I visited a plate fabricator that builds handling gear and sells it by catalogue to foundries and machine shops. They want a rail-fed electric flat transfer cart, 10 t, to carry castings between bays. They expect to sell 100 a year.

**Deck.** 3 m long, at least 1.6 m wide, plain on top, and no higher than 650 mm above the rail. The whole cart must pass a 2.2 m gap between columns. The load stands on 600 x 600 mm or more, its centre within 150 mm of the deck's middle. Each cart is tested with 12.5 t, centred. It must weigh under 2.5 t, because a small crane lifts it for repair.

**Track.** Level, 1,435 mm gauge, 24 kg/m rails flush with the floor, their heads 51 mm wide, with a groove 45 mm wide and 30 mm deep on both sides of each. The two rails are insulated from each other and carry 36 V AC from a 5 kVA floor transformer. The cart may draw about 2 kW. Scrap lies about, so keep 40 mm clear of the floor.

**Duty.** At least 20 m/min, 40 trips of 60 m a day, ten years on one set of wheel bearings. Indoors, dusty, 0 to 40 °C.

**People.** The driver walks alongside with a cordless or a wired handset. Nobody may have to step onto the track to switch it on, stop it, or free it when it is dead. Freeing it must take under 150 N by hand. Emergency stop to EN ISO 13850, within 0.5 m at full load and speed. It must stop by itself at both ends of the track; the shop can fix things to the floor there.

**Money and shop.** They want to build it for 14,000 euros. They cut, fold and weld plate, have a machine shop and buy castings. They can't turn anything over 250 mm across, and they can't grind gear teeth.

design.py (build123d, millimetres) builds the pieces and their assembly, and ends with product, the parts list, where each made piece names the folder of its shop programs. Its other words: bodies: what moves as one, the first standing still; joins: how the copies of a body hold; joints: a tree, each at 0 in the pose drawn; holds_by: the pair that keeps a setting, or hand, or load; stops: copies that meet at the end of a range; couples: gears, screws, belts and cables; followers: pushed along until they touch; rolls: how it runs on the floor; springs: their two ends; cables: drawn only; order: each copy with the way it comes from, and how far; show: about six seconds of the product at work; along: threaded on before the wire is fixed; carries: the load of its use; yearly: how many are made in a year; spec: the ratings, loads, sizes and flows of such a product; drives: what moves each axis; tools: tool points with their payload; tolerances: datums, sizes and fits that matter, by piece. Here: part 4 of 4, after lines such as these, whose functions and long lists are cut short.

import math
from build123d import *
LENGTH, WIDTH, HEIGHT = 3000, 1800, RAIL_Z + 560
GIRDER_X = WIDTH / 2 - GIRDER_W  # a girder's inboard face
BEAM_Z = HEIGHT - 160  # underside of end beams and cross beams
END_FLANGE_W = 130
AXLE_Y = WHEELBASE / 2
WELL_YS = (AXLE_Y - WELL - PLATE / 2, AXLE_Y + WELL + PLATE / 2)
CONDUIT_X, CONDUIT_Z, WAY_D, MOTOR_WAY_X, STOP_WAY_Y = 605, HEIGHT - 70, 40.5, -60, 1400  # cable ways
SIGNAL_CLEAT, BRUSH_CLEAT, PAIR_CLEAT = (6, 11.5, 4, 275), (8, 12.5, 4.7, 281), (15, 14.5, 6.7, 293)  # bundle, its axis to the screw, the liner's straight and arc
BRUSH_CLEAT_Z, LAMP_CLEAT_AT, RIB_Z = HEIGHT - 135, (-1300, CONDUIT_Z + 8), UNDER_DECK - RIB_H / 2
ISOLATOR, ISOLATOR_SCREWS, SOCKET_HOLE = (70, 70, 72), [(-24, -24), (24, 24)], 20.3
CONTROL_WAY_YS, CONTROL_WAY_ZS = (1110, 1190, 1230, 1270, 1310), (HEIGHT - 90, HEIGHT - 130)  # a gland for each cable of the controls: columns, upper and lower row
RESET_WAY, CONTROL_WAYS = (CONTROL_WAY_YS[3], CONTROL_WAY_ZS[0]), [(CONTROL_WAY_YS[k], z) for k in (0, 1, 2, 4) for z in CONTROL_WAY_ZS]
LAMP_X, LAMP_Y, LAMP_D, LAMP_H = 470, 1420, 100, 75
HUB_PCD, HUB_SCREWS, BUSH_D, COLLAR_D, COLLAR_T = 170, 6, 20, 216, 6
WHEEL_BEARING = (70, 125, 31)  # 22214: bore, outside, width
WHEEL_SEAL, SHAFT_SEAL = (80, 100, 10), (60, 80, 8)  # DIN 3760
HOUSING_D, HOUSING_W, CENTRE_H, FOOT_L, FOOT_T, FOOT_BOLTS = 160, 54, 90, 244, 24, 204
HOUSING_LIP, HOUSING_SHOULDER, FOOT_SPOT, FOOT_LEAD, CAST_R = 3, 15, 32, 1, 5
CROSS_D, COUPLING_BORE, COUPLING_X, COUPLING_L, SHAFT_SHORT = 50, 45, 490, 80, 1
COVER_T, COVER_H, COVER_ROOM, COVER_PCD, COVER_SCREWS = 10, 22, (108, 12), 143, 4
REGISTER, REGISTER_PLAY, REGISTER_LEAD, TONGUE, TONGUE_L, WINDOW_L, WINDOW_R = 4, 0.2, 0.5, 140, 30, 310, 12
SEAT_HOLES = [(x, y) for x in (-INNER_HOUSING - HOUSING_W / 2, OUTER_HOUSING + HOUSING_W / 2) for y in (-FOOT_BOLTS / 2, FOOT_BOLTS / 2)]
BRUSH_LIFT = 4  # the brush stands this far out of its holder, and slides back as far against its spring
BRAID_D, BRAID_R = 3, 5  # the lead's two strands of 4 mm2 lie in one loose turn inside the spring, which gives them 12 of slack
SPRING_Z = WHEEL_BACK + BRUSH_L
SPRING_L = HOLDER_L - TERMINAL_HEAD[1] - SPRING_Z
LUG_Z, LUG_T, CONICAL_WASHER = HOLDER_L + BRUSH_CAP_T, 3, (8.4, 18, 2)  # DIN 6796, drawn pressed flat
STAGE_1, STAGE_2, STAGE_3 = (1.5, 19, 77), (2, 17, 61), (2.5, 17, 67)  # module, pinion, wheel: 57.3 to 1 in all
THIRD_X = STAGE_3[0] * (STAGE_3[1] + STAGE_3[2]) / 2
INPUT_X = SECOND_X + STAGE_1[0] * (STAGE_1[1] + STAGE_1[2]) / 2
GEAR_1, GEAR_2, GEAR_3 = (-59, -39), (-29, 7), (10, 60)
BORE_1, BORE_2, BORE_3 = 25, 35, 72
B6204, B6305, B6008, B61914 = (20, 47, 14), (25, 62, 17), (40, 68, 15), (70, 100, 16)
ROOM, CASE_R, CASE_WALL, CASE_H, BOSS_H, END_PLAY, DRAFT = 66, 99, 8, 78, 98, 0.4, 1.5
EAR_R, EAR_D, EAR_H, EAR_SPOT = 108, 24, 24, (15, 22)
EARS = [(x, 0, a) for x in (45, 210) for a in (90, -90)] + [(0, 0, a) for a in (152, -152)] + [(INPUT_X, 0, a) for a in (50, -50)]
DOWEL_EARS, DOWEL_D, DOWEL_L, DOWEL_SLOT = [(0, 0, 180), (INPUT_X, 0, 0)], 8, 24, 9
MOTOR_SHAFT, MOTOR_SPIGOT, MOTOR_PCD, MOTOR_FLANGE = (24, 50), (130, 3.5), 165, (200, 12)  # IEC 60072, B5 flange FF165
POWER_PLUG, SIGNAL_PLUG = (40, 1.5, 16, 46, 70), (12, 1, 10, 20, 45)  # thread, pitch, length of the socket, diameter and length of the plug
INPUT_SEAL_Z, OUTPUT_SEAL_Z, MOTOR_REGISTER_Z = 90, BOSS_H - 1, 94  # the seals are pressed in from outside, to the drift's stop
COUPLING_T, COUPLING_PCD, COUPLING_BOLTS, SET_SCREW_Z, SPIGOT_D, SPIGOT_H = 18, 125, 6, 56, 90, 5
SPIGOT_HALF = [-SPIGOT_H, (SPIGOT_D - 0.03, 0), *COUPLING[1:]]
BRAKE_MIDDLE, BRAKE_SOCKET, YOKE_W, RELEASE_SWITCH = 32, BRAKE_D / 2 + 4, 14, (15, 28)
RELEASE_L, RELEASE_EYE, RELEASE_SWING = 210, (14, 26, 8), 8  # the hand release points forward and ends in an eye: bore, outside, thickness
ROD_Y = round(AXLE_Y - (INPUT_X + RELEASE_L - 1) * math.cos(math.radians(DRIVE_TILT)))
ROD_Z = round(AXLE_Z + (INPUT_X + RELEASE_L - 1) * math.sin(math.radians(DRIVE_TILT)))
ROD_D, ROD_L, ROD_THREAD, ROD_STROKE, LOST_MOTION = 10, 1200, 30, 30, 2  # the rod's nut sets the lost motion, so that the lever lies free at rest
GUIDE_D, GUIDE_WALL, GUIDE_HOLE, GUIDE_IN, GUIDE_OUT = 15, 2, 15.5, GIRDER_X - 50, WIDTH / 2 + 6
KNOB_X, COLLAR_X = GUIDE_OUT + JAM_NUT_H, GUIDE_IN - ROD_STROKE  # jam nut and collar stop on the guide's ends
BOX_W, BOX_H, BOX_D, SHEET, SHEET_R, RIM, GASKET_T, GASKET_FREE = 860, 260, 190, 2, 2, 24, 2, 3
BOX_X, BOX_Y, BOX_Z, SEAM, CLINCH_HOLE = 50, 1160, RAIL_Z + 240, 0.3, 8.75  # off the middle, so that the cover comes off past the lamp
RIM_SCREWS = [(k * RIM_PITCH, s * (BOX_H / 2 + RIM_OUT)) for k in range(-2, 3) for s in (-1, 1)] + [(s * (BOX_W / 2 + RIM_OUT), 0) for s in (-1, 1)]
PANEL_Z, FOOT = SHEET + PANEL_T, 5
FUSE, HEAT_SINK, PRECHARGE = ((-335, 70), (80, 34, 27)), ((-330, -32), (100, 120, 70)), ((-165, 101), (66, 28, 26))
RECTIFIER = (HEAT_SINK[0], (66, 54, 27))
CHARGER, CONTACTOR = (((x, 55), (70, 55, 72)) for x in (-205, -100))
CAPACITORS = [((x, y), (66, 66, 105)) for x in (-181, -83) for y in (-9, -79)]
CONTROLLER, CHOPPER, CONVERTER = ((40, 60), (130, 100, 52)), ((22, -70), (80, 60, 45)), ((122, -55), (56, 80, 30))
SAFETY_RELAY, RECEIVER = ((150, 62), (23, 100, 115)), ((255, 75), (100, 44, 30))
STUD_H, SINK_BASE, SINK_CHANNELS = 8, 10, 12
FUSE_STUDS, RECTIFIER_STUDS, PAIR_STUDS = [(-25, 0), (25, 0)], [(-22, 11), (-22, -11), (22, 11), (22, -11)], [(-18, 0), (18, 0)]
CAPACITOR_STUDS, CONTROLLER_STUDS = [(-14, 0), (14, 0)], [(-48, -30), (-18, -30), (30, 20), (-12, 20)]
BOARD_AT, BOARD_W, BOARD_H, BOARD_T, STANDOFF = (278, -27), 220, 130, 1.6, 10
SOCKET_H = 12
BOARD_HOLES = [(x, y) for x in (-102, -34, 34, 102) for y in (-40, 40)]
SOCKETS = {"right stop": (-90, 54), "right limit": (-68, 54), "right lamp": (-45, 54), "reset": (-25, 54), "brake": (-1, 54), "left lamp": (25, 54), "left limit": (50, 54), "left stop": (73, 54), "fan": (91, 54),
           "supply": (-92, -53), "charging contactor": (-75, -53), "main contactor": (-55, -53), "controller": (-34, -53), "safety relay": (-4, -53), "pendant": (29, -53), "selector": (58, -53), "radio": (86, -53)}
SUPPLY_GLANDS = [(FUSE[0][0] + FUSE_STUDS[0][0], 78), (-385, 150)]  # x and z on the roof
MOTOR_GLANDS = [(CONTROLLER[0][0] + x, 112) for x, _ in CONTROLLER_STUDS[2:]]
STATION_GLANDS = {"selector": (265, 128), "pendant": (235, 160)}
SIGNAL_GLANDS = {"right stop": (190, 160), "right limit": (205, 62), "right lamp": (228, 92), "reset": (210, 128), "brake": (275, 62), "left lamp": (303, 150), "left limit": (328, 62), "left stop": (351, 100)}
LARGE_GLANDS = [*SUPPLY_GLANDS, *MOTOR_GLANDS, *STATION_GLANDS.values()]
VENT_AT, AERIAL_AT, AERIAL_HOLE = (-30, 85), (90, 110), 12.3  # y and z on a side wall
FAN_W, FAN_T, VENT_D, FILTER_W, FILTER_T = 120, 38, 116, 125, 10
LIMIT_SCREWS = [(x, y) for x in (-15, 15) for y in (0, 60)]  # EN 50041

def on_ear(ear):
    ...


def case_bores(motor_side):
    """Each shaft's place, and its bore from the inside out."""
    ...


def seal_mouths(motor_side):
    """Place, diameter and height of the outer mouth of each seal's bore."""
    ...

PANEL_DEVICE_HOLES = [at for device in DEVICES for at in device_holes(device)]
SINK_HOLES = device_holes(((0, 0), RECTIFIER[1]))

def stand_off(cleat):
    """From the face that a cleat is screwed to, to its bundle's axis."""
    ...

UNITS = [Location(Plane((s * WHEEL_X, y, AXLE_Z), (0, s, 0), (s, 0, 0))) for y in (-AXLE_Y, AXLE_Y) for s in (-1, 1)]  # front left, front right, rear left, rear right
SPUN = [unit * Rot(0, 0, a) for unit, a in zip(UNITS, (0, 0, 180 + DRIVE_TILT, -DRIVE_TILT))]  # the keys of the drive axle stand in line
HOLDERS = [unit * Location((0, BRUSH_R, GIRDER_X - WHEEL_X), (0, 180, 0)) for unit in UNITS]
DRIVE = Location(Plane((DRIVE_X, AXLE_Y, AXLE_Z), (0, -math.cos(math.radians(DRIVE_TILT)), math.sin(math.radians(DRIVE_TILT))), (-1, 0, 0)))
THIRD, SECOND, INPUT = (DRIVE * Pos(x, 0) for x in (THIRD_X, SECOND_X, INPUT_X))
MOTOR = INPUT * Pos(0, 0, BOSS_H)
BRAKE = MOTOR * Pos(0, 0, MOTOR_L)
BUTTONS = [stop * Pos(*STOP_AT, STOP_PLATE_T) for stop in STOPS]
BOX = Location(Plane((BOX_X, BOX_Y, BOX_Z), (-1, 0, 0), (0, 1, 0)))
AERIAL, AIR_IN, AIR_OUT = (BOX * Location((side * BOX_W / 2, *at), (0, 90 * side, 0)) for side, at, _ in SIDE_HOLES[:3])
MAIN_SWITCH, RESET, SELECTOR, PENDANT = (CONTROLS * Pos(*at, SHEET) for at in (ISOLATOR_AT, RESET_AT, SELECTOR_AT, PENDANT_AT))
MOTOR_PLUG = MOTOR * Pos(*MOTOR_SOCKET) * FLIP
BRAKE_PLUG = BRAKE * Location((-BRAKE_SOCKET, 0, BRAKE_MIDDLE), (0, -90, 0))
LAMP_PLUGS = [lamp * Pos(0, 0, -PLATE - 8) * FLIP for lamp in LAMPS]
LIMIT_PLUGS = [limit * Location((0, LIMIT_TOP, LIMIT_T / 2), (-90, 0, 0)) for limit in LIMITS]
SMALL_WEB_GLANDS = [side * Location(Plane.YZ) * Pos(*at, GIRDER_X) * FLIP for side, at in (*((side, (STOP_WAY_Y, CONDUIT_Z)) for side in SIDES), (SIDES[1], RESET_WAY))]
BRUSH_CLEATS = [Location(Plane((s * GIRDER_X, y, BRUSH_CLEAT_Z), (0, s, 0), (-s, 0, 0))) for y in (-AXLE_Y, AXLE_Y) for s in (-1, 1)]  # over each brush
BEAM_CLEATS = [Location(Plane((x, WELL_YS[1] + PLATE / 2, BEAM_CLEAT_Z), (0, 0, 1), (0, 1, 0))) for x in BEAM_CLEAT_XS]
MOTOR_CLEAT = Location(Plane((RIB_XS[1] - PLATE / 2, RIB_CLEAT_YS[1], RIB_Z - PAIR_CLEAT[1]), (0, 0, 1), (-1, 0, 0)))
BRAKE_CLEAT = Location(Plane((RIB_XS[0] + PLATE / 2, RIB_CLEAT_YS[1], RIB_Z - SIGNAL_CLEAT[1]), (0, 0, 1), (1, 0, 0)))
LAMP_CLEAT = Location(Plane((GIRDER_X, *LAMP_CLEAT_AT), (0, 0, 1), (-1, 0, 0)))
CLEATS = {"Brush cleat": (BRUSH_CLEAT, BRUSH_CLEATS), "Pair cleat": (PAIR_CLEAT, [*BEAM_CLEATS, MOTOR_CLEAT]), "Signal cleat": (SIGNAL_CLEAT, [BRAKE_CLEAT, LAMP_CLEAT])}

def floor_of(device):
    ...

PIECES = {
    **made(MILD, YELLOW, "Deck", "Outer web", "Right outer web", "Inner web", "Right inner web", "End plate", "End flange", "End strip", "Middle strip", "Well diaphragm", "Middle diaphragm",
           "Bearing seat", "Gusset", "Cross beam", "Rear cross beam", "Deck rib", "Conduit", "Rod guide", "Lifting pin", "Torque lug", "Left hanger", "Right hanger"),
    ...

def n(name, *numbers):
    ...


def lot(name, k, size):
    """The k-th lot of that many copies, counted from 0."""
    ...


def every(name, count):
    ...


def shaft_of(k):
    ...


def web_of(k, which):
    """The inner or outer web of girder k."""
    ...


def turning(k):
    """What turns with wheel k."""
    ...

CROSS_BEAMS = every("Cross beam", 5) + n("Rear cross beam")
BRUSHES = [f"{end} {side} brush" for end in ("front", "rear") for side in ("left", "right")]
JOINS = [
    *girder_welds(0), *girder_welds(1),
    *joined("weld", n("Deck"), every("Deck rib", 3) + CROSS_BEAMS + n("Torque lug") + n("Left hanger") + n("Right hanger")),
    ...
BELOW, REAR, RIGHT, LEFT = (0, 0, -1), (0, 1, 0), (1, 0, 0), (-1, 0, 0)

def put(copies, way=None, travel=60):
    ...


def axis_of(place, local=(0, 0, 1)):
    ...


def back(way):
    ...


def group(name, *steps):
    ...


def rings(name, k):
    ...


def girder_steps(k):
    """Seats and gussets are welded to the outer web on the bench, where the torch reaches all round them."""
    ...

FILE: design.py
def wheel_steps(k):
    """Each housing goes on over a fitting cone, which leads its seal's lip onto the track and is drawn off before the bearing goes in."""
    out, side = (LEFT, RIGHT)[k % 2], axis_of(SPUN[k], (1, 0, 0))
    steps = [group(f"wheel {k + 1}", put(lot("Wheel hub", k, 1)), put(n("Insulating collar", 2 * k + 1), out, 100), put(lot("Wheel", k, 1), out, 150),
                   put(n("Insulating collar", 2 * k + 2), out), put(lot("Insulating bush", k, HUB_SCREWS), out), put(lot("Clamp ring", k, 1), out), put(lot("Hub screw", k, HUB_SCREWS), out, 100)),
             *[group(f"housing {j}", put(n("Bearing housing", j)), put(n("Wheel seal", j), way)) for j, way in ((2 * k + 1, back(out)), (2 * k + 2, out))]]
    if k > 1:
        steps.append(group(f"seal cover {k - 1}", put(n("Seal cover", k - 1)), put(n("Shaft seal", k - 1), out, 40)))
    unit = [put([shaft_of(k)]), put(lot("Wheel key", k, 1), side, 30), put([f"@wheel {k + 1}"], out, 220), put(lot("Seal sleeve", k, 1), out, 100)]
    for j, way, cover in ((2 * k + 1, back(out), n("Inner cover", k + 1) if k < 2 else [f"@seal cover {k - 1}"]), (2 * k + 2, out, lot("Outer cover", k, 1))):
        unit += [put([f"@housing {j}"], way, 220), put(rings("Wheel bearing", j), way, 200), put(n("Lock washer", j), way, 170), put(n("Locknut", j), way, 170),
                 put(cover, way, 170), put(lot("Cover screw", j - 1, COVER_SCREWS), way, 40)]
    unit.append(put(n("Grease nipple", k + 1) if k < 2 else n("Angled grease nipple", k - 1), back(out), 20))
    if k > 1:
        unit += [put(n("Coupling key", k - 1), side, 30), put(n("Spigot half", k - 1), back(out), 100), put(n("Set screw", 2 * k - 3), side, 30)]
    return [*steps, group(f"wheel unit {k + 1}", *unit)]


def fitting_steps(k):
    """Axle cap and current collector of wheel k."""
    out = (LEFT, RIGHT)[k % 2]
    return [put(lot("Axle cap", k, 1), out), put(n("Grease nipple", k + 3), out, 30),
            *[put(copies, back(out), 110) for copies in (lot("Brush holder", k, 1), lot("Holder washer", k, 2), lot("Holder screw", k, 2),
                                                         lot("Carbon brush", k, 1) + lot("Brush spring", k, 1) + lot("Brush lead", k, 1),
                                                         lot("Brush cap", k, 1), lot("Brush cap screw", k, 2), lot("Cable lug", k, 1), lot("Conical washer", k, 1), lot("Terminal nut", k, 1))]]


def brought_in(copies, place, sideways):
    """From below, along the cart past what hangs in the way, and onto its face."""
    return {"put": copies, "path": [[round(60 * v, 4) for v in axis_of(place)], *[[0, sideways, 0]] * bool(sideways), [0, 0, -HEIGHT]]}


def cleat_steps():
    cleats = [(name, k + 1, place) for name, (_, places) in CLEATS.items() for k, place in enumerate(places)]
    return [brought_in(copies, place, 95 * (round(abs(place.position.Y)) == AXLE_Y))
            for j, (name, k, place) in enumerate(cleats) for copies in (n(f"{name} band", k) + n(f"{name} liner", k), n("Cleat screw", j + 1))]


def button_steps(name, k, out):
    return [put(n(f"{name} body", k) + n(f"{name} head", k), out, 40), put(n(f"{name} nut", k), back(out), 20), put(n(f"{name} contacts", k), back(out), 20)]


KEY_SIDE = axis_of(DRIVE, (1, 0, 0))
ORDER = [
    put(n("Deck")), put(every("Deck rib", 3), BELOW, 100), put(CROSS_BEAMS, BELOW, 200), put(every("Conduit", 2), REAR, 1800),
    put(web_of(0, "inner"), LEFT, 300), put(web_of(1, "inner"), RIGHT, 300), *girder_steps(0), *girder_steps(1),
    put(n("Rod guide"), RIGHT, 320), put(n("Torque lug"), back(REAR), 100), put(n("Left hanger") + n("Right hanger"), BELOW, 200),
    *[put(lot(name, k, size), way, 160) for k, way in enumerate((back(REAR), REAR)) for name, size in (("End plate", 1), ("Corner plate", 2))], put(every("End flange", 2), BELOW, 350),
    *[step for k in range(4) for step in wheel_steps(k)],
    # Each bearing is pressed onto its shaft by its inner ring. The four shafts, in mesh, then slide into the case together, and the seals follow from outside.
    group("input", put(n("Input shaft")), put(rings("Small bearing", 3), RIGHT, 30), put(rings("Input bearing", 1), LEFT, 40)),
    group("second shaft", put(n("Second shaft")), put(n("First key"), KEY_SIDE, 20), put(n("First gear"), RIGHT), put(n("First circlip"), RIGHT, 30),
          put(rings("Small bearing", 1), RIGHT, 30), put(rings("Small bearing", 2), LEFT, 30)),
    group("third shaft", put(n("Third shaft")), put(n("Second key"), KEY_SIDE, 20), put(n("Second gear"), RIGHT, 100), put(n("Second circlip"), RIGHT),
          put(rings("Third bearing", 1), RIGHT, 30), put(rings("Third bearing", 2), LEFT, 30)),
    group("output", put(n("Output sleeve")), put(n("Output key"), KEY_SIDE, 20), put(n("Output gear"), LEFT, 110), put(n("Gear spacer"), LEFT),
          put(rings("Output bearing", 1), RIGHT), put(rings("Output bearing", 2), LEFT)),
    group("gear train", put(["@second shaft"]), put(["@input"], KEY_SIDE), put(["@third shaft"], back(KEY_SIDE)), put(["@output"], back(KEY_SIDE))),
    group("reducer", put(n("Plain case")), put(["@gear train"], LEFT, 120),
          put(every("Dowel", 2), LEFT, 30), put(n("Motor case"), LEFT, 120), put(every("Case screw", len(EARS)), RIGHT, 100),
          put(n("Output seal", 1), RIGHT, 30), put(n("Output seal", 2) + n("Input seal"), LEFT, 30), put(every("Oil plug", 2) + n("Breather"), RIGHT, 30),
          put(n("Motor stator") + n("Motor rotor"), LEFT, 80), put(every("Motor screw", 4), LEFT, 40),
          put(n("Brake body") + n("Brake plate") + n("Brake disc") + n("Brake lever"), LEFT), put(every("Brake screw", 3), LEFT, 80)),
    group("rear axle", put(n("Cross shaft")), put(n("Sleeve key"), back(KEY_SIDE), 20), put(["@reducer"], RIGHT, 420),
          put(n("Set collar", 1), RIGHT, 220), put(n("Set collar", 2), LEFT, 620), put(n("Set screw", 5, 6), KEY_SIDE, 25), put(n("Coupling key", 3, 4), back(KEY_SIDE), 20),
          put(n("Coupling half", 1), LEFT, 100), put(n("Coupling half", 2), RIGHT, 100), put(n("Set screw", 2, 4), back(KEY_SIDE), 30),
          *[step for k, out in enumerate((LEFT, RIGHT)) for step in (
              put([f"@wheel unit {k + 3}"], out, 30), *[put([bolt], back(out)) for bolt in lot("Coupling bolt", k, COUPLING_BOLTS)],
              *[put([nut], out, 25) for nut in lot("Coupling nut", k, COUPLING_BOLTS)])]),
    put(every("Housing shim", 8), BELOW, 200), put(["@wheel unit 1"], BELOW, 300), put(["@wheel unit 2"], BELOW, 300), put(["@rear axle"], BELOW, 320), put(every("Washer", 16), BELOW, 150), put(every("Housing bolt", 16), BELOW, 180),
    group("torque arm", put(n("Torque arm")), put(every("Arm bush", 2), RIGHT)),
    {"put": ["@torque arm"], "path": [[110, 0, 0], [0, 0, -450]]}, put(n("Washer", 17, 18), RIGHT, 20), put(every("Arm bolt", 2), RIGHT),
    # Spring and collar are threaded onto the release rod as it comes out of its guide.
    group("pull rod", put(n("Release rod")), put(n("Jam nut"), RIGHT, 30), put(n("Release knob insert") + n("Release knob ball"), RIGHT, 30)),
    put(n("Return spring"), LEFT, 60), put(n("Rod collar"), LEFT, 20), put(["@pull rod"], RIGHT, ROD_L), put(n("Collar screw"), REAR, 15), put(n("Rod washer"), LEFT, 30), put(n("Rod nut"), LEFT, 30),
    *[step for k in range(4) for step in fitting_steps(k)],
    put(n("Conduit bush", 1, 2), back(REAR), 20), put(n("Conduit bush", 3, 4), REAR, 20),
    put(n("Grommet", 1, 2), back(REAR), 30), put(n("Grommet", 3, 4, 5), REAR, 30),
    *[brought_in(n("Small web gland", k + 1), SMALL_WEB_GLANDS[k], way * END_FLANGE_W) for k, way in enumerate((1, -1))],
    put(n("Small web gland", 3) + every("Web gland", len(CONTROL_WAYS)), LEFT, 20), *cleat_steps(),
    *[step for k, out in enumerate((LEFT, RIGHT)) for step in (
        group(f"stop {k + 1}", put(lot("Stop plate", k, 1)), *button_steps("Emergency stop", k + 1, out)), put([f"@stop {k + 1}"], out), put(lot("Plate screw", k, 4), out, 20),
        put(lot("Warning lamp base", k, 1) + lot("Warning lamp lens", k, 1), BELOW), put(lot("Lamp screw", k, 2), BELOW, 30),
        put(lot("Limit switch", k, 1) + lot("Limit switch lever", k, 1), out, 40), put(lot("Switch screw", k, len(LIMIT_SCREWS)), out))],
    *[{"put": n("Signal plug", k), "path": [[0, 0, 15], [0, way * END_FLANGE_W, 0], [0, 0, -450]]} for k, way in ((1, 1), (2, -1))],
    *[put([copy], axis_of(place), 30) for copy, place in zip(n("Signal plug", 3, 4, 5) + n("Motor plug"), (*LIMIT_PLUGS, BRAKE_PLUG, MOTOR_PLUG))],
    group("controls", put(n("Control plate")), put(n("Main switch handle"), RIGHT, 20), put(n("Main switch body"), LEFT, 20), put(n("Plate screw", 9, 10), RIGHT, 20),
          *button_steps("Reset button", 1, RIGHT), *button_steps("Station selector", 1, RIGHT), put(n("Pendant socket"), RIGHT, 30), put(n("Pendant socket nut"), LEFT, 25)),
    put(["@controls"], RIGHT, 100), put(n("Plate screw", 11, 12, 13, 14), RIGHT, 20), put(n("Bridging plug"), RIGHT, 20),
    group("panel", put(n("Mounting plate")),
          put([f"{name}-1" for name in ("Main fuse", "Heat sink", "Precharge resistor", "Charging contactor", "Main contactor", "Motor controller", "Braking chopper", "Safety relay",
                                        "Control supply", "Radio receiver")] + every("Smoothing capacitor", len(CAPACITORS)), REAR), put(n("Rectifier"), REAR, 20),
          put(every("Device screw", len(PANEL_DEVICE_HOLES + SINK_HOLES)), REAR, 30),
          put(every("Standoff", len(BOARD_HOLES)), REAR, 20), put(n("Control board"), REAR, 20), put(every("Board screw", len(BOARD_HOLES)), REAR, 20)),
    group("cabinet", put(n("Cabinet")), put(every("Stud", 4), back(REAR), 30), put(every("Clinch nut", len(RIM_SCREWS)), back(REAR), 15), put(["@panel"], REAR, 200), put(every("Stud nut", 4), REAR, 30),
          put(every("Power gland", len(LARGE_GLANDS)) + every("Signal gland", len(SIGNAL_GLANDS)), back(BELOW), 20),
          put(every("Power gland nut", len(LARGE_GLANDS)) + every("Signal gland nut", len(SIGNAL_GLANDS)), BELOW, 15),
          put(n("Cabinet fan"), REAR, 200), put(n("Vent filter", 1), LEFT, 20), put(every("Fan screw", 4), LEFT), put(lot("Vent nut", 0, 4), RIGHT, 10),
          put(n("Vent filter", 2), RIGHT, 20), put(every("Filter screw", 4), RIGHT, 30), put(lot("Vent nut", 1, 4), LEFT, 10), put(n("Aerial"), LEFT, 20), put(n("Aerial nut"), RIGHT, 20)),
    put(["@cabinet"], BELOW, 350), put(every("Cabinet washer", 4), REAR, 200), put(every("Cabinet screw", 4), REAR, 200),
    group("cabinet cover", put(n("Cabinet cover")), put(n("Cover gasket"), back(REAR), 10), put(every("Gasket stop", len(RIM_SCREWS)), back(REAR), 10)),
    put(["@cabinet cover"], REAR, 200), put(every("Lid screw", len(RIM_SCREWS)), REAR, 30),
]


# ---- Wiring
def cable(d, finish, *corners):
    """A cable on the frame, in straights and bends of 3.5 diameters' radius."""
    corners = [Vector(c) for c in corners]
    ways = [(b - a).normalized() for a, b in zip(corners, corners[1:])]
    points = [(corners[0], ways[0])]
    for corner, before, after in zip(corners[1:], ways, ways[1:]):
        lead = 3.5 * d * math.tan(math.radians(before.get_angle(after)) / 2)
        points += [(corner - before * lead, before), (corner + after * lead, after)]
    points.append((corners[-1], ways[-1]))
    return {"d": d, "finish": finish, "through": [["frame", [round(v, 1) for v in at], [round(v, 3) for v in way]] for at, way in points]}


def point(place, *local):
    return tuple((place * Pos(*local)).position)


def terminal(device, at=(0, 0), stud=STUD_H):
    return (device[0][0] + at[0], device[0][1] + at[1], floor_of(device) + device[1][2] + stud)


def socket(name):
    return (BOARD_AT[0] + SOCKETS[name][0], BOARD_AT[1] + SOCKETS[name][1], PANEL_Z + STANDOFF + BOARD_T + SOCKET_H)


def inside(*points):
    return [point(BOX, *p) for p in points]


def jumper(d, finish, a, b, level):
    """From one terminal in the cabinet up to that level, across, and down to another."""
    return cable(d, finish, *inside(a, (*a[:2], level), (*b[:2], level), b))


def over_roof(gland, z):
    x, y, _ = point(BOX, gland[0], 0, gland[1])
    return (x, y, z)


def through_roof(gland, z, end):
    """From above its gland, at that height, down to a terminal in the cabinet."""
    (x, depth), y = gland, max(end[1], 90)
    return [over_roof(gland, z), *inside(*[(x, y, depth)] * (x != end[0]), (*end[:2], depth), end)]


def to_socket(name, z):
    return through_roof({**SIGNAL_GLANDS, **STATION_GLANDS}[name], z, socket(name))


def plug_end(place, size=SIGNAL_PLUG, beyond=0, aside=0):
    return point(place, aside, 0, size[-1] + beyond)


def slack(end, way, deep=0):
    """From the back of a control, through a loop in the right girder that lets the plate be drawn off, to its gland in the inner web. The loops of a column's two rows are nested."""
    (y, z), side = way, LANE if way[1] == CONTROL_WAY_ZS[0] else -LANE
    near, far, low = GIRDER_X + 56 + side, GIRDER_X + 134 + deep - side, CONTROL_WAY_ZS[1] - 114 + side
    return [end, (far, *end[1:]), (far, end[1], low), (near, y, low), (near, y, z)]


def main_switch(column, row):
    """A terminal on the main switch's back: the left rail's, the right rail's, or one of the two that lead to the cabinet."""
    return point(MAIN_SWITCH, 22 * (column - 1), (LANE, -LANE)[row], -SHEET - ISOLATOR[2])


def gripped(place, cleat, *ys, aside=0, out=0):
    """Points in line with a cleat's loop."""
    return [point(place, aside, y, stand_off(cleat) + out) for y in ys]


def brush_cable(k):
    """Up the inner web through its cleat and back along the girder; the left pair then crosses in the cleats of the rear cross beam."""
    right, rear = k % 2, k // 2
    s, lane, row = (-1, 1)[right], (-LANE, LANE)[rear], rear != right
    start, x, z, way = point(HOLDERS[k], 0, 34, LUG_Z + 5), s * (CONDUIT_X + lane), CONDUIT_Z - 4, CONTROL_WAYS[2 * right + row]
    web_x, y, _ = gripped(BRUSH_CLEATS[k], BRUSH_CLEAT, 0)[0]
    rise = [start, (start[0], y, start[2] + 20), (web_x, y, BRUSH_CLEAT_Z - 25), (web_x, y, z), (x, y + 100, z)]
    if right:
        onward = [(x, WELL_YS[1] + 20, z), *[(CONDUIT_X - 45, WELL_YS[1] + 70, z)] * row, (CONDUIT_X - 30 - 15 * row, *way)]
    else:
        aside = (POWER / 2, -POWER / 2)[row]
        onward = [(x, WELL_YS[1] + 48 + lane, z), *gripped(BEAM_CLEATS[0], PAIR_CLEAT, -45 - lane, aside=aside), *gripped(BEAM_CLEATS[-1], PAIR_CLEAT, 40, aside=aside), (CONDUIT_X - 30, *way)]
    return cable(POWER, "black rubber", *rise, *onward, *slack(main_switch(right, row), way)[::-1])


def braid(k, start):
    """One strand of a brush's lead, in a loose turn from the brush's back to its terminal stud."""
    through = []
    for share in (0, 0.25, 0.5, 0.75, 1):
        at = HOLDERS[k] * Rot(0, 0, start + 360 * share) * Pos(BRAID_R, 0, SPRING_Z + SPRING_L * share)
        way = axis_of(at, Vector(0, math.tau * BRAID_R, SPRING_L).normalized())
        through.append([BRUSHES[k] if share < 0.5 else "frame", [round(v, 1) for v in at.position], [round(v, 3) for v in way]])
    return {"d": BRAID_D, "finish": "copper", "through": through}


def supply_cable(k):
    way = CONTROL_WAYS[4 + k]
    return cable(POWER, ("brown rubber", "blue rubber")[k], *slack(main_switch(2, k), way), (CONDUIT_X - 50, *way), *through_roof(SUPPLY_GLANDS[k], way[1], (FUSE_IN, AC_2)[k]))


def station_cable(name, d, end, way, deep, level):
    return cable(d, "grey rubber", *slack(end, way, deep), (CONDUIT_X - 20, *way), (400, to_socket(name, level)[0][1], level), *to_socket(name, level))


def motor_cable(k):
    aside, z = (LANE, -LANE)[k], CONDUIT_Z - 4
    start = [plug_end(MOTOR_PLUG, POWER_PLUG, beyond, aside) for beyond in (0, 40)]
    held = gripped(MOTOR_CLEAT, PAIR_CLEAT, -40, 40 - aside, out=math.copysign(POWER / 2, aside))
    return cable(POWER, ("red rubber", "black rubber")[k], *start, point(MOTOR, 20 + aside, 130, 50 + aside), (held[0][0], AXLE_Y - 120 - aside, BEAM_Z + 20), *held,
                 (MOTOR_WAY_X - aside, WELL_YS[1] - 60, z), (MOTOR_WAY_X - aside, WELL_YS[1] + 60, z),
                 (MOTOR_WAY_X - aside, BOX_Y + 20, HIGH), *through_roof(MOTOR_GLANDS[k], HIGH, terminal(CONTROLLER, CONTROLLER_STUDS[2 + k])))


def stop_loop(k):
    """From a stop button to its gland, with slack in the girder to draw the plate off."""
    s, low = (-1, 1)[k], CONDUIT_Z - 110
    return [point(BUTTONS[k], 5, 0, -47), point(BUTTONS[k], 5, 0, -90), (s * (GIRDER_X + 150), s * STOP_WAY_Y, low), (s * (GIRDER_X + 70), s * STOP_WAY_Y, low), (s * (GIRDER_X + 60), s * STOP_WAY_Y, CONDUIT_Z)]

def along_conduit(s, name, level):
    """The signal lane of one side, from the front cross beam to the board."""
    y, z = over_roof(SIGNAL_GLANDS[name], 0)[1], CONDUIT_Z + 8
    return [(s * CONDUIT_X, -WELL_YS[1] - 80, z), (s * CONDUIT_X, y, z), (s * (CONDUIT_X - 160), y, level), *to_socket(name, level)]


LOW, MIDDLE, HIGH, LANE = BEAM_Z + 27, BEAM_Z + 40, BEAM_Z + 56, 6  # levels over the cabinet's roof; half the spacing of cables in one way
POWER, SIGNAL, WIRE = 8, 6, 4  # 16 mm2 single core, or 9 x 0.5 mm2; up to 4 x 0.75 mm2; control cable inside the cabinet
FUSE_IN, FUSE_OUT = (terminal(FUSE, at) for at in FUSE_STUDS)
AC_1, AC_2, DC_PLUS, DC_MINUS = (terminal(RECTIFIER, at) for at in RECTIFIER_STUDS)
(CHARGER_IN, CHARGER_OUT), (CONTACTOR_IN, CONTACTOR_OUT), RESISTOR_ENDS, CHOPPER_ENDS = ([terminal(device, at) for at in PAIR_STUDS] for device in (CHARGER, CONTACTOR, PRECHARGE, CHOPPER))
DRIVE_PLUS, DRIVE_MINUS = (terminal(CONTROLLER, at) for at in CONTROLLER_STUDS[:2])
LINK_PLUS, LINK_MINUS = ([terminal(can, CAPACITOR_STUDS[(k // 2 + pole) % 2]) for k, can in enumerate(CAPACITORS)] for pole in (0, 1))  # the minus studs face each other
# Rails:  36 V AC, 85 A rms at rated torque (twice that for seconds), from the track through wheels and two brushes a side, 16 mm2, to the main switch, the 100 A fuse and the rectifier.
#         The floor transformer's fuse guards the brush cables; its output is separated extra-low voltage, so the frame needs no earth.
#         DC link 34 to 50 V on four capacitors, each with 17 A of ripple at most. They charge through the 1 ohm resistor (49 A), which the charging contactor bridges at the reset.
#         On through the main contactor to the motor controller (60 A, 150 A peak), which precharges itself by its key lead, and to the motor, 16 mm2.
#         Above 57 V the chopper burns what the motor gives back, 1.2 kJ at a loaded stop. The fan takes the cabinet's 200 W away with a rise of about 11 K.
#         24 V, 3.4 A, from the control supply on the DC link to the control board.
#         Each brush cable is gripped by a cleat 95 from its lug and by a gland ahead of the main switch; the left pair crosses in four cleats, 300 apart.
# Board:  both channels of the safety relay run through the pendant's stop and both stops on the cart, in series, whatever the key switch says; without a pendant, the bridging plug closes them.
#         The key switch feeds one station. On radio it adds the receiver's stop relays to both channels; on pendant the receiver is off, and the handset is locked away with the key.
#         Either station is fed through the brake's monitoring switch, so nothing drives while the hand release is drawn or sticks.
#         The safety relay's outputs feed one contactor each, the commands and the brake. The reset is taken only while both directions are off and all relays and contactors have dropped.
#         The station pulls in the forward or reverse relay, whose command reaches the controller through a limit switch; its 0 to 10 V line sets the speed.
#         The controller ramps the motor down before its brake output drops, and drops it at once at a fault. That output releases the brake (1.25 A) by a relay and a transistor in series.
#         An emergency stop opens both contactors and closes the brake at once. The lamps (0.5 A) work from the command until the brake has closed.
CABLES = [
    *[braid(k, start) for k in range(4) for start in (0, 180)],
    *map(brush_cable, range(4)), *map(supply_cable, range(2)), *map(motor_cable, range(2)),
    station_cable("reset", SIGNAL, point(RESET, 0, 0, -47), RESET_WAY, 10, LOW), station_cable("selector", POWER, point(SELECTOR, 0, 0, -47), CONTROL_WAYS[6], 10, MIDDLE),
    station_cable("pendant", POWER, point(PENDANT, 0, 0, -16), CONTROL_WAYS[7], 30, MIDDLE),
    cable(SIGNAL, "grey rubber", plug_end(BRAKE_PLUG), plug_end(BRAKE_PLUG, beyond=40), *gripped(BRAKE_CLEAT, SIGNAL_CLEAT, 50, -40),
          (MOTOR_WAY_X, WELL_YS[1] - 50, CONDUIT_Z + 8), (MOTOR_WAY_X, WELL_YS[1] + 50, CONDUIT_Z + 8), *to_socket("brake", CONDUIT_Z + 8)),
    cable(SIGNAL, "grey rubber", *stop_loop(0), (-CONDUIT_X, -STOP_WAY_Y, CONDUIT_Z), *along_conduit(-1, "left stop", LOW)),
    cable(SIGNAL, "grey rubber", *stop_loop(1), (CONDUIT_X - 40, STOP_WAY_Y, CONDUIT_Z), (400, 1340, LOW), *to_socket("right stop", LOW)),
    cable(SIGNAL, "grey rubber", plug_end(LAMP_PLUGS[0]), (LAMP_X, -LAMP_Y, LAMP_CLEAT_AT[1]), *gripped(LAMP_CLEAT, SIGNAL_CLEAT, -40, 30), *along_conduit(1, "right lamp", LOW)),
    cable(SIGNAL, "grey rubber", plug_end(LAMP_PLUGS[1]), (-LAMP_X, LAMP_Y, CONDUIT_Z + 8), (-360, 1360, HIGH), *to_socket("left lamp", HIGH)),
    *[cable(SIGNAL, "grey rubber", plug_end(place), (*plug_end(place)[:2], MIDDLE), (s * 340, to_socket(name, MIDDLE)[0][1], MIDDLE), *to_socket(name, MIDDLE))
      for place, s, name in zip(LIMIT_PLUGS, (-1, 1), ("left limit", "right limit"))],
    jumper(POWER, "brown rubber", FUSE_OUT, AC_1, 150), jumper(POWER, "red rubber", DC_PLUS, CHARGER_IN, 150), jumper(POWER, "black rubber", DC_MINUS, LINK_MINUS[1], 152),
    jumper(WIRE, "red rubber", CHARGER_IN, RESISTOR_ENDS[0], 110), jumper(WIRE, "red rubber", RESISTOR_ENDS[1], CHARGER_OUT, 110), jumper(POWER, "red rubber", CHARGER_OUT, LINK_PLUS[0], 176),
    *[jumper(POWER, "red rubber", LINK_PLUS[a], LINK_PLUS[b], 176) for a, b in ((0, 1), (0, 2), (2, 3))],
    *[jumper(POWER, "black rubber", LINK_MINUS[a], LINK_MINUS[b], 155) for a, b in ((1, 0), (1, 3), (3, 2))],
    jumper(POWER, "red rubber", LINK_PLUS[2], CONTACTOR_IN, 176), jumper(POWER, "red rubber", CONTACTOR_OUT, DRIVE_PLUS, 125), jumper(POWER, "black rubber", LINK_MINUS[2], DRIVE_MINUS, 155),
    jumper(WIRE, "red rubber", DRIVE_PLUS, CHOPPER_ENDS[0], 95), jumper(WIRE, "black rubber", DRIVE_MINUS, CHOPPER_ENDS[1], 95), jumper(2.5, "red rubber", CONTACTOR_IN, terminal(CONTROLLER, (-52, 35), 0), 105),
    jumper(2.5, "red rubber", LINK_PLUS[3], terminal(CONVERTER, (-18, -30), 0), 138), jumper(2.5, "black rubber", LINK_MINUS[2], terminal(CONVERTER, (-18, 10), 0), 138),
    *[jumper(WIRE, "grey rubber", terminal(device, at, 0), socket(name), level) for name, device, at, level in (
        ("supply", CONVERTER, (18, -25), 60), ("charging contactor", CHARGER, (0, -18), 182), ("main contactor", CONTACTOR, (0, 18), 172), ("controller", CONTROLLER, (50, -35), 85),
        ("safety relay", SAFETY_RELAY, (0, -40), 145), ("radio", RECEIVER, (10, -10), 56))],
    *[cable(1.6, finish, *inside((BOX_W / 2 - FAN_T / 2, VENT_AT[0] + FAN_W / 2, z), (BOX_W / 2 - FAN_T / 2, 50, z), (socket("fan")[0] + x, socket("fan")[1], z), Vector(socket("fan")) + (x, 0, 0)))
      for finish, x, z in (("red rubber", -1.5, 63), ("black rubber", 1.5, 60))],
    cable(3, "black rubber", point(AERIAL, 0, 0, -10), *inside((390, *AERIAL_AT), (370, 105, 80), (*terminal(RECEIVER, (42, 10))[:2], 80), terminal(RECEIVER, (42, 10), 0))),
]

RATIOS = [stage[2] / stage[1] for stage in (STAGE_1, STAGE_2, STAGE_3)]
MOTOR_RPM, RATED_TORQUE, PAYLOAD = 1500, 530, 10000  # 10.2 N m through 57.3 to 1, at 91 per cent
GENERAL, CLOSE = "ISO 2768-mK", 0.05


def hinge(name, place):
    return {"name": name, "type": "hinge", "on": "frame", "moves": name, "at": [round(v, 3) for v in place.position], "axis": [1, 0, 0]}


def brush_slide(k):
    """A brush slides in its holder and follows the wheel's back, wherever the bearings set the axle."""
    return {"name": BRUSHES[k], "type": "slide", "on": "frame", "moves": BRUSHES[k], "at": on_brush(k, 0), "axis": [round(v) for v in axis_of(HOLDERS[k])], "range": [0, BRUSH_LIFT]}


def on_brush(k, z):
    return [round(v, 3) for v in point(HOLDERS[k], 0, 0, z)]


def case_tolerances(motor_side):
    """Dowel holes and bearing seats are cut in one set-up, so that any two halves match."""
    split_face, dowels = [THIRD_X, CASE_R - CASE_WALL / 2, 0], [[round(on_ear(ear)[0], 3), DOWEL_D / 2, EAR_H / 4] for ear in DOWEL_EARS]
    seats = [{"at": [x, 0, ROOM + 7], "d": bore[1][0], "size": "H7", "position": 0.05} for x, bore in case_bores(motor_side)]
    floors = [{"at": [x, bore[1][0] / 2 - 2, bore[1][1]], "place": CLOSE} for x, bore in case_bores(motor_side)]
    seals = [{"at": [x, 0, z - 4], "d": d, "size": "H8"} for x, d, z in seal_mouths(motor_side)]
    if not motor_side:
        return {"general": GENERAL, "datums": [split_face, *dowels], "features": [*({"at": at, "size": "H7"} for at in dowels), *seats, *floors, *seals]}
    input_seat = [INPUT_X, B6008[1] / 2, ROOM + 7]  # datum B: the motor's register lies within 0.03 of it, where shaft and spigot take up 0.05 at least
    return {"general": GENERAL, "datums": [split_face, input_seat, dowels[0]],
            "features": [{"at": input_seat, "size": "H7"}, {"at": dowels[0], "size": "H7", "position": 0.05}, *seats[:-1], *floors, *seals,
                         {"at": [INPUT_X, 0, (MOTOR_REGISTER_Z + BOSS_H) / 2], "d": MOTOR_SPIGOT[0], "size": "H7", "position": 0.06}, {"at": [INPUT_X, MOTOR_PCD / 2, BOSS_H], "place": CLOSE}]}


def length_tolerances(*faces):
    """Two faces (diameter that each stands on, z) in a reducer shaft's chain. With the seats' floors they leave 0.15 to 0.95 of end float, the bearings' widths counted."""
    first, second = ([0, d / 2 + 0.8, z] for d, z in faces)
    return {"general": GENERAL, "datums": [first], "features": [{"at": second, "place": CLOSE}]}


def housing_tolerances():
    """Sole, foot and bores are finished in one set-up: the centre height holds +-0.03."""
    ends = [[s * FOOT_L / 2, CENTRE_H - FOOT_T / 2, HOUSING_W / 2] for s in (1, -1)]
    return {"general": GENERAL, "datums": [[0, CENTRE_H, HOUSING_W / 2], ends[0]],
            "features": [{"at": [0, 0, (HOUSING_SHOULDER + HOUSING_W) / 2], "d": WHEEL_BEARING[1], "size": "H7", "position": 0.06},
                         {"at": [0, 0, (HOUSING_LIP + HOUSING_SHOULDER) / 2], "d": WHEEL_SEAL[1], "size": "H8"}, {"at": ends[1], "place": 0.03}]}


def seat_tolerances():
    """In the welded frame the two registers of an axle lie in one plane within 0.1, which the shims take out, and in one line within 0.06, which the feet's play takes up."""
    (inner, _), (outer, _), flank = SEAT_HOLES[0], SEAT_HOLES[-1], (FOOT_L + REGISTER_PLAY) / 2
    return {"general": GENERAL, "datums": [[outer, 0, REGISTER], [outer, flank, REGISTER / 2]],
            "features": [{"at": [inner, 0, REGISTER], "place": 0.03}, {"at": [outer, -flank, REGISTER / 2], "place": 0.03}]}


def coupling_tolerances(register, z, size):
    """Face, register and bore are turned in one chucking."""
    on_register = [0, register / 2, z]
    return {"general": GENERAL, "datums": [[COUPLING_PCD / 2, 0, 0], on_register],
            "features": [{"at": on_register, "size": size}, {"at": [0, COUPLING_BORE / 2, COUPLING_L / 2], "size": "H6", "position": 0.02}]}


product = {
    "name": "Rail electric flat transfer cart, 10 t",
    "yearly": 100,
    "pieces": PIECES,
    "bodies": {
        "frame": n("Deck"), "left idler": turning(0), "right idler": turning(1),
        "drive axle": [*turning(2), *turning(3), *n("Cross shaft"), *n("Sleeve key"), *every("Coupling key", 4), *every("Coupling half", 2), *every("Spigot half", 2), *every("Coupling bolt", 12),
                       *every("Coupling nut", 12), *every("Set screw", 6), *every("Set collar", 2), *n("Output sleeve"), *n("Output gear"), *n("Output key"), *n("Gear spacer"), *every("Output bearing inner ring", 2)],
        "third shaft": [*n("Third shaft"), *n("Second gear"), *n("Second key"), *n("Second circlip"), *every("Third bearing inner ring", 2)],
        "second shaft": [*n("Second shaft"), *n("First gear"), *n("First key"), *n("First circlip"), *n("Small bearing inner ring", 1, 2)],
        "motor shaft": [*n("Input shaft"), *n("Motor rotor"), *n("Brake disc"), *n("Input bearing inner ring"), *n("Small bearing inner ring", 3)],
        "release rod": [f"{name}-1" for name in ("Release rod", "Jam nut", "Release knob insert", "Release knob ball", "Rod collar", "Collar screw", "Rod washer", "Rod nut")],
        "brake lever": n("Brake lever"), "station key": n("Station selector head"), **{name: lot("Carbon brush", k, 1) for k, name in enumerate(BRUSHES)},
    },
    "joins": JOINS,
    "joints": [hinge("drive axle", DRIVE), hinge("left idler", UNITS[0]), hinge("right idler", UNITS[1]), hinge("third shaft", THIRD), hinge("second shaft", SECOND), hinge("motor shaft", INPUT),
               *map(brush_slide, range(4)),
               {"name": "release rod", "type": "slide", "on": "frame", "moves": "release rod", "at": [GUIDE_OUT, ROD_Y, ROD_Z], "axis": [1, 0, 0], "range": [0, ROD_STROKE]},
               {**hinge("brake lever", BRAKE * Pos(0, 0, BRAKE_MIDDLE)), "axis": [round(v, 6) for v in axis_of(BRAKE, (0, 1, 0))], "range": [0, RELEASE_SWING]},
               {**hinge("station key", SELECTOR), "range": [-90, 0], "holds_by": ["Station selector head-1", "Station selector body-1"]}],  # radio at 0, pendant at -90; the switch has its own detent
    "stops": [{"joint": "release rod", "at": 0, "between": ["Jam nut-1", "Rod guide-1"]}, {"joint": "release rod", "at": ROD_STROKE, "between": ["Rod collar-1", "Rod guide-1"]},
              {"joint": "brake lever", "at": 0, "between": ["Brake lever-1", "Brake body-1"]},
              *[{"joint": name, "at": 0, "between": lot("Carbon brush", k, 1) + lot("Wheel", k, 1)} for k, name in enumerate(BRUSHES)]],
    "springs": [{"copy": "Return spring-1", "from": ["frame", [GIRDER_X, ROD_Y, ROD_Z]], "to": ["release rod", [COLLAR_X, ROD_Y, ROD_Z]]},
                *[{"copy": f"Brush spring-{k + 1}", "from": ["frame", on_brush(k, SPRING_Z + SPRING_L)], "to": [name, on_brush(k, SPRING_Z)]} for k, name in enumerate(BRUSHES)]],
    "followers": [{"joint": "brake lever", "between": ["Brake lever-1", "Rod washer-1"], "toward": -1},
                  *[{"joint": name, "between": lot("Carbon brush", k, 1) + lot("Wheel", k, 1), "toward": -1} for k, name in enumerate(BRUSHES)]],
    "couples": [
        {"follows": "third shaft", "drive": "drive axle", "ratio": -RATIOS[2], "between": ["Third shaft-1", "Output gear-1"]},
        {"follows": "second shaft", "drive": "third shaft", "ratio": -RATIOS[1], "between": ["Second shaft-1", "Second gear-1"]},
        {"follows": "motor shaft", "drive": "second shaft", "ratio": -RATIOS[0], "between": ["Input shaft-1", "First gear-1"]},
    ],
    "drives": [{"joint": "drive axle", "by": ["Motor stator-1", "Motor rotor-1"], "rated": RATED_TORQUE, "peak": 2 * RATED_TORQUE, "speed": round(6 * MOTOR_RPM / math.prod(RATIOS)), "brake": True}],
    "rolls": {"along": [0, -1, 0], "wheels": [["left idler", "Wheel-1"], ["right idler", "Wheel-2"], ["drive axle", "Wheel-3"], ["drive axle", "Wheel-4"]], "driven_by": "drive axle"},
    "tools": [{"on": "Deck-1", "at": [0, 0, HEIGHT], "payload_kg": PAYLOAD}],
    "carries": [{"on": ["Deck-1"], "newtons": round(9.81 * PAYLOAD)}],
    "tolerances": {"Plain case": case_tolerances(False), "Motor case": case_tolerances(True), "Bearing housing": housing_tolerances(), "Bearing seat": seat_tolerances(),
                   "Input shaft": length_tolerances((B6204[0], -ROOM), (B6008[0], ROOM)), "Second shaft": length_tolerances((B6204[0], -ROOM), (B6204[0], ROOM)),
                   "Third shaft": length_tolerances((B6305[0], -ROOM), (B6305[0], ROOM)), "Output sleeve": length_tolerances((B61914[0], -ROOM), (BORE_3, GEAR_3[0])),
                   "Output gear": length_tolerances((BORE_3, GEAR_3[0]), (BORE_3, GEAR_3[1])), "Gear spacer": length_tolerances((BORE_3, GEAR_3[1]), (BORE_3, ROOM)),
                   "Coupling half": coupling_tolerances(SPIGOT_D, SPIGOT_H / 2, "H7"), "Spigot half": coupling_tolerances(SPIGOT_HALF[1][0], -SPIGOT_H / 2, "h6")},
    "cables": CABLES,
    "order": ORDER,
    "show": [{"move": {"drive axle": 360}, "seconds": 3}, {"light": True, "seconds": 0.5}, {"move": {"drive axle": 0}, "seconds": 3}],
    "spec": {"size": [LENGTH, None, None], "grams": 2000000, "volts": 36, "watts": 2000,
             "work": [{"drive": "release rod", "by": "hand", "out": "brake lever", "travel": 7, "newtons": 55 * RELEASE_L}]},  # the brake opens with about 55 N at its lever's eye
}
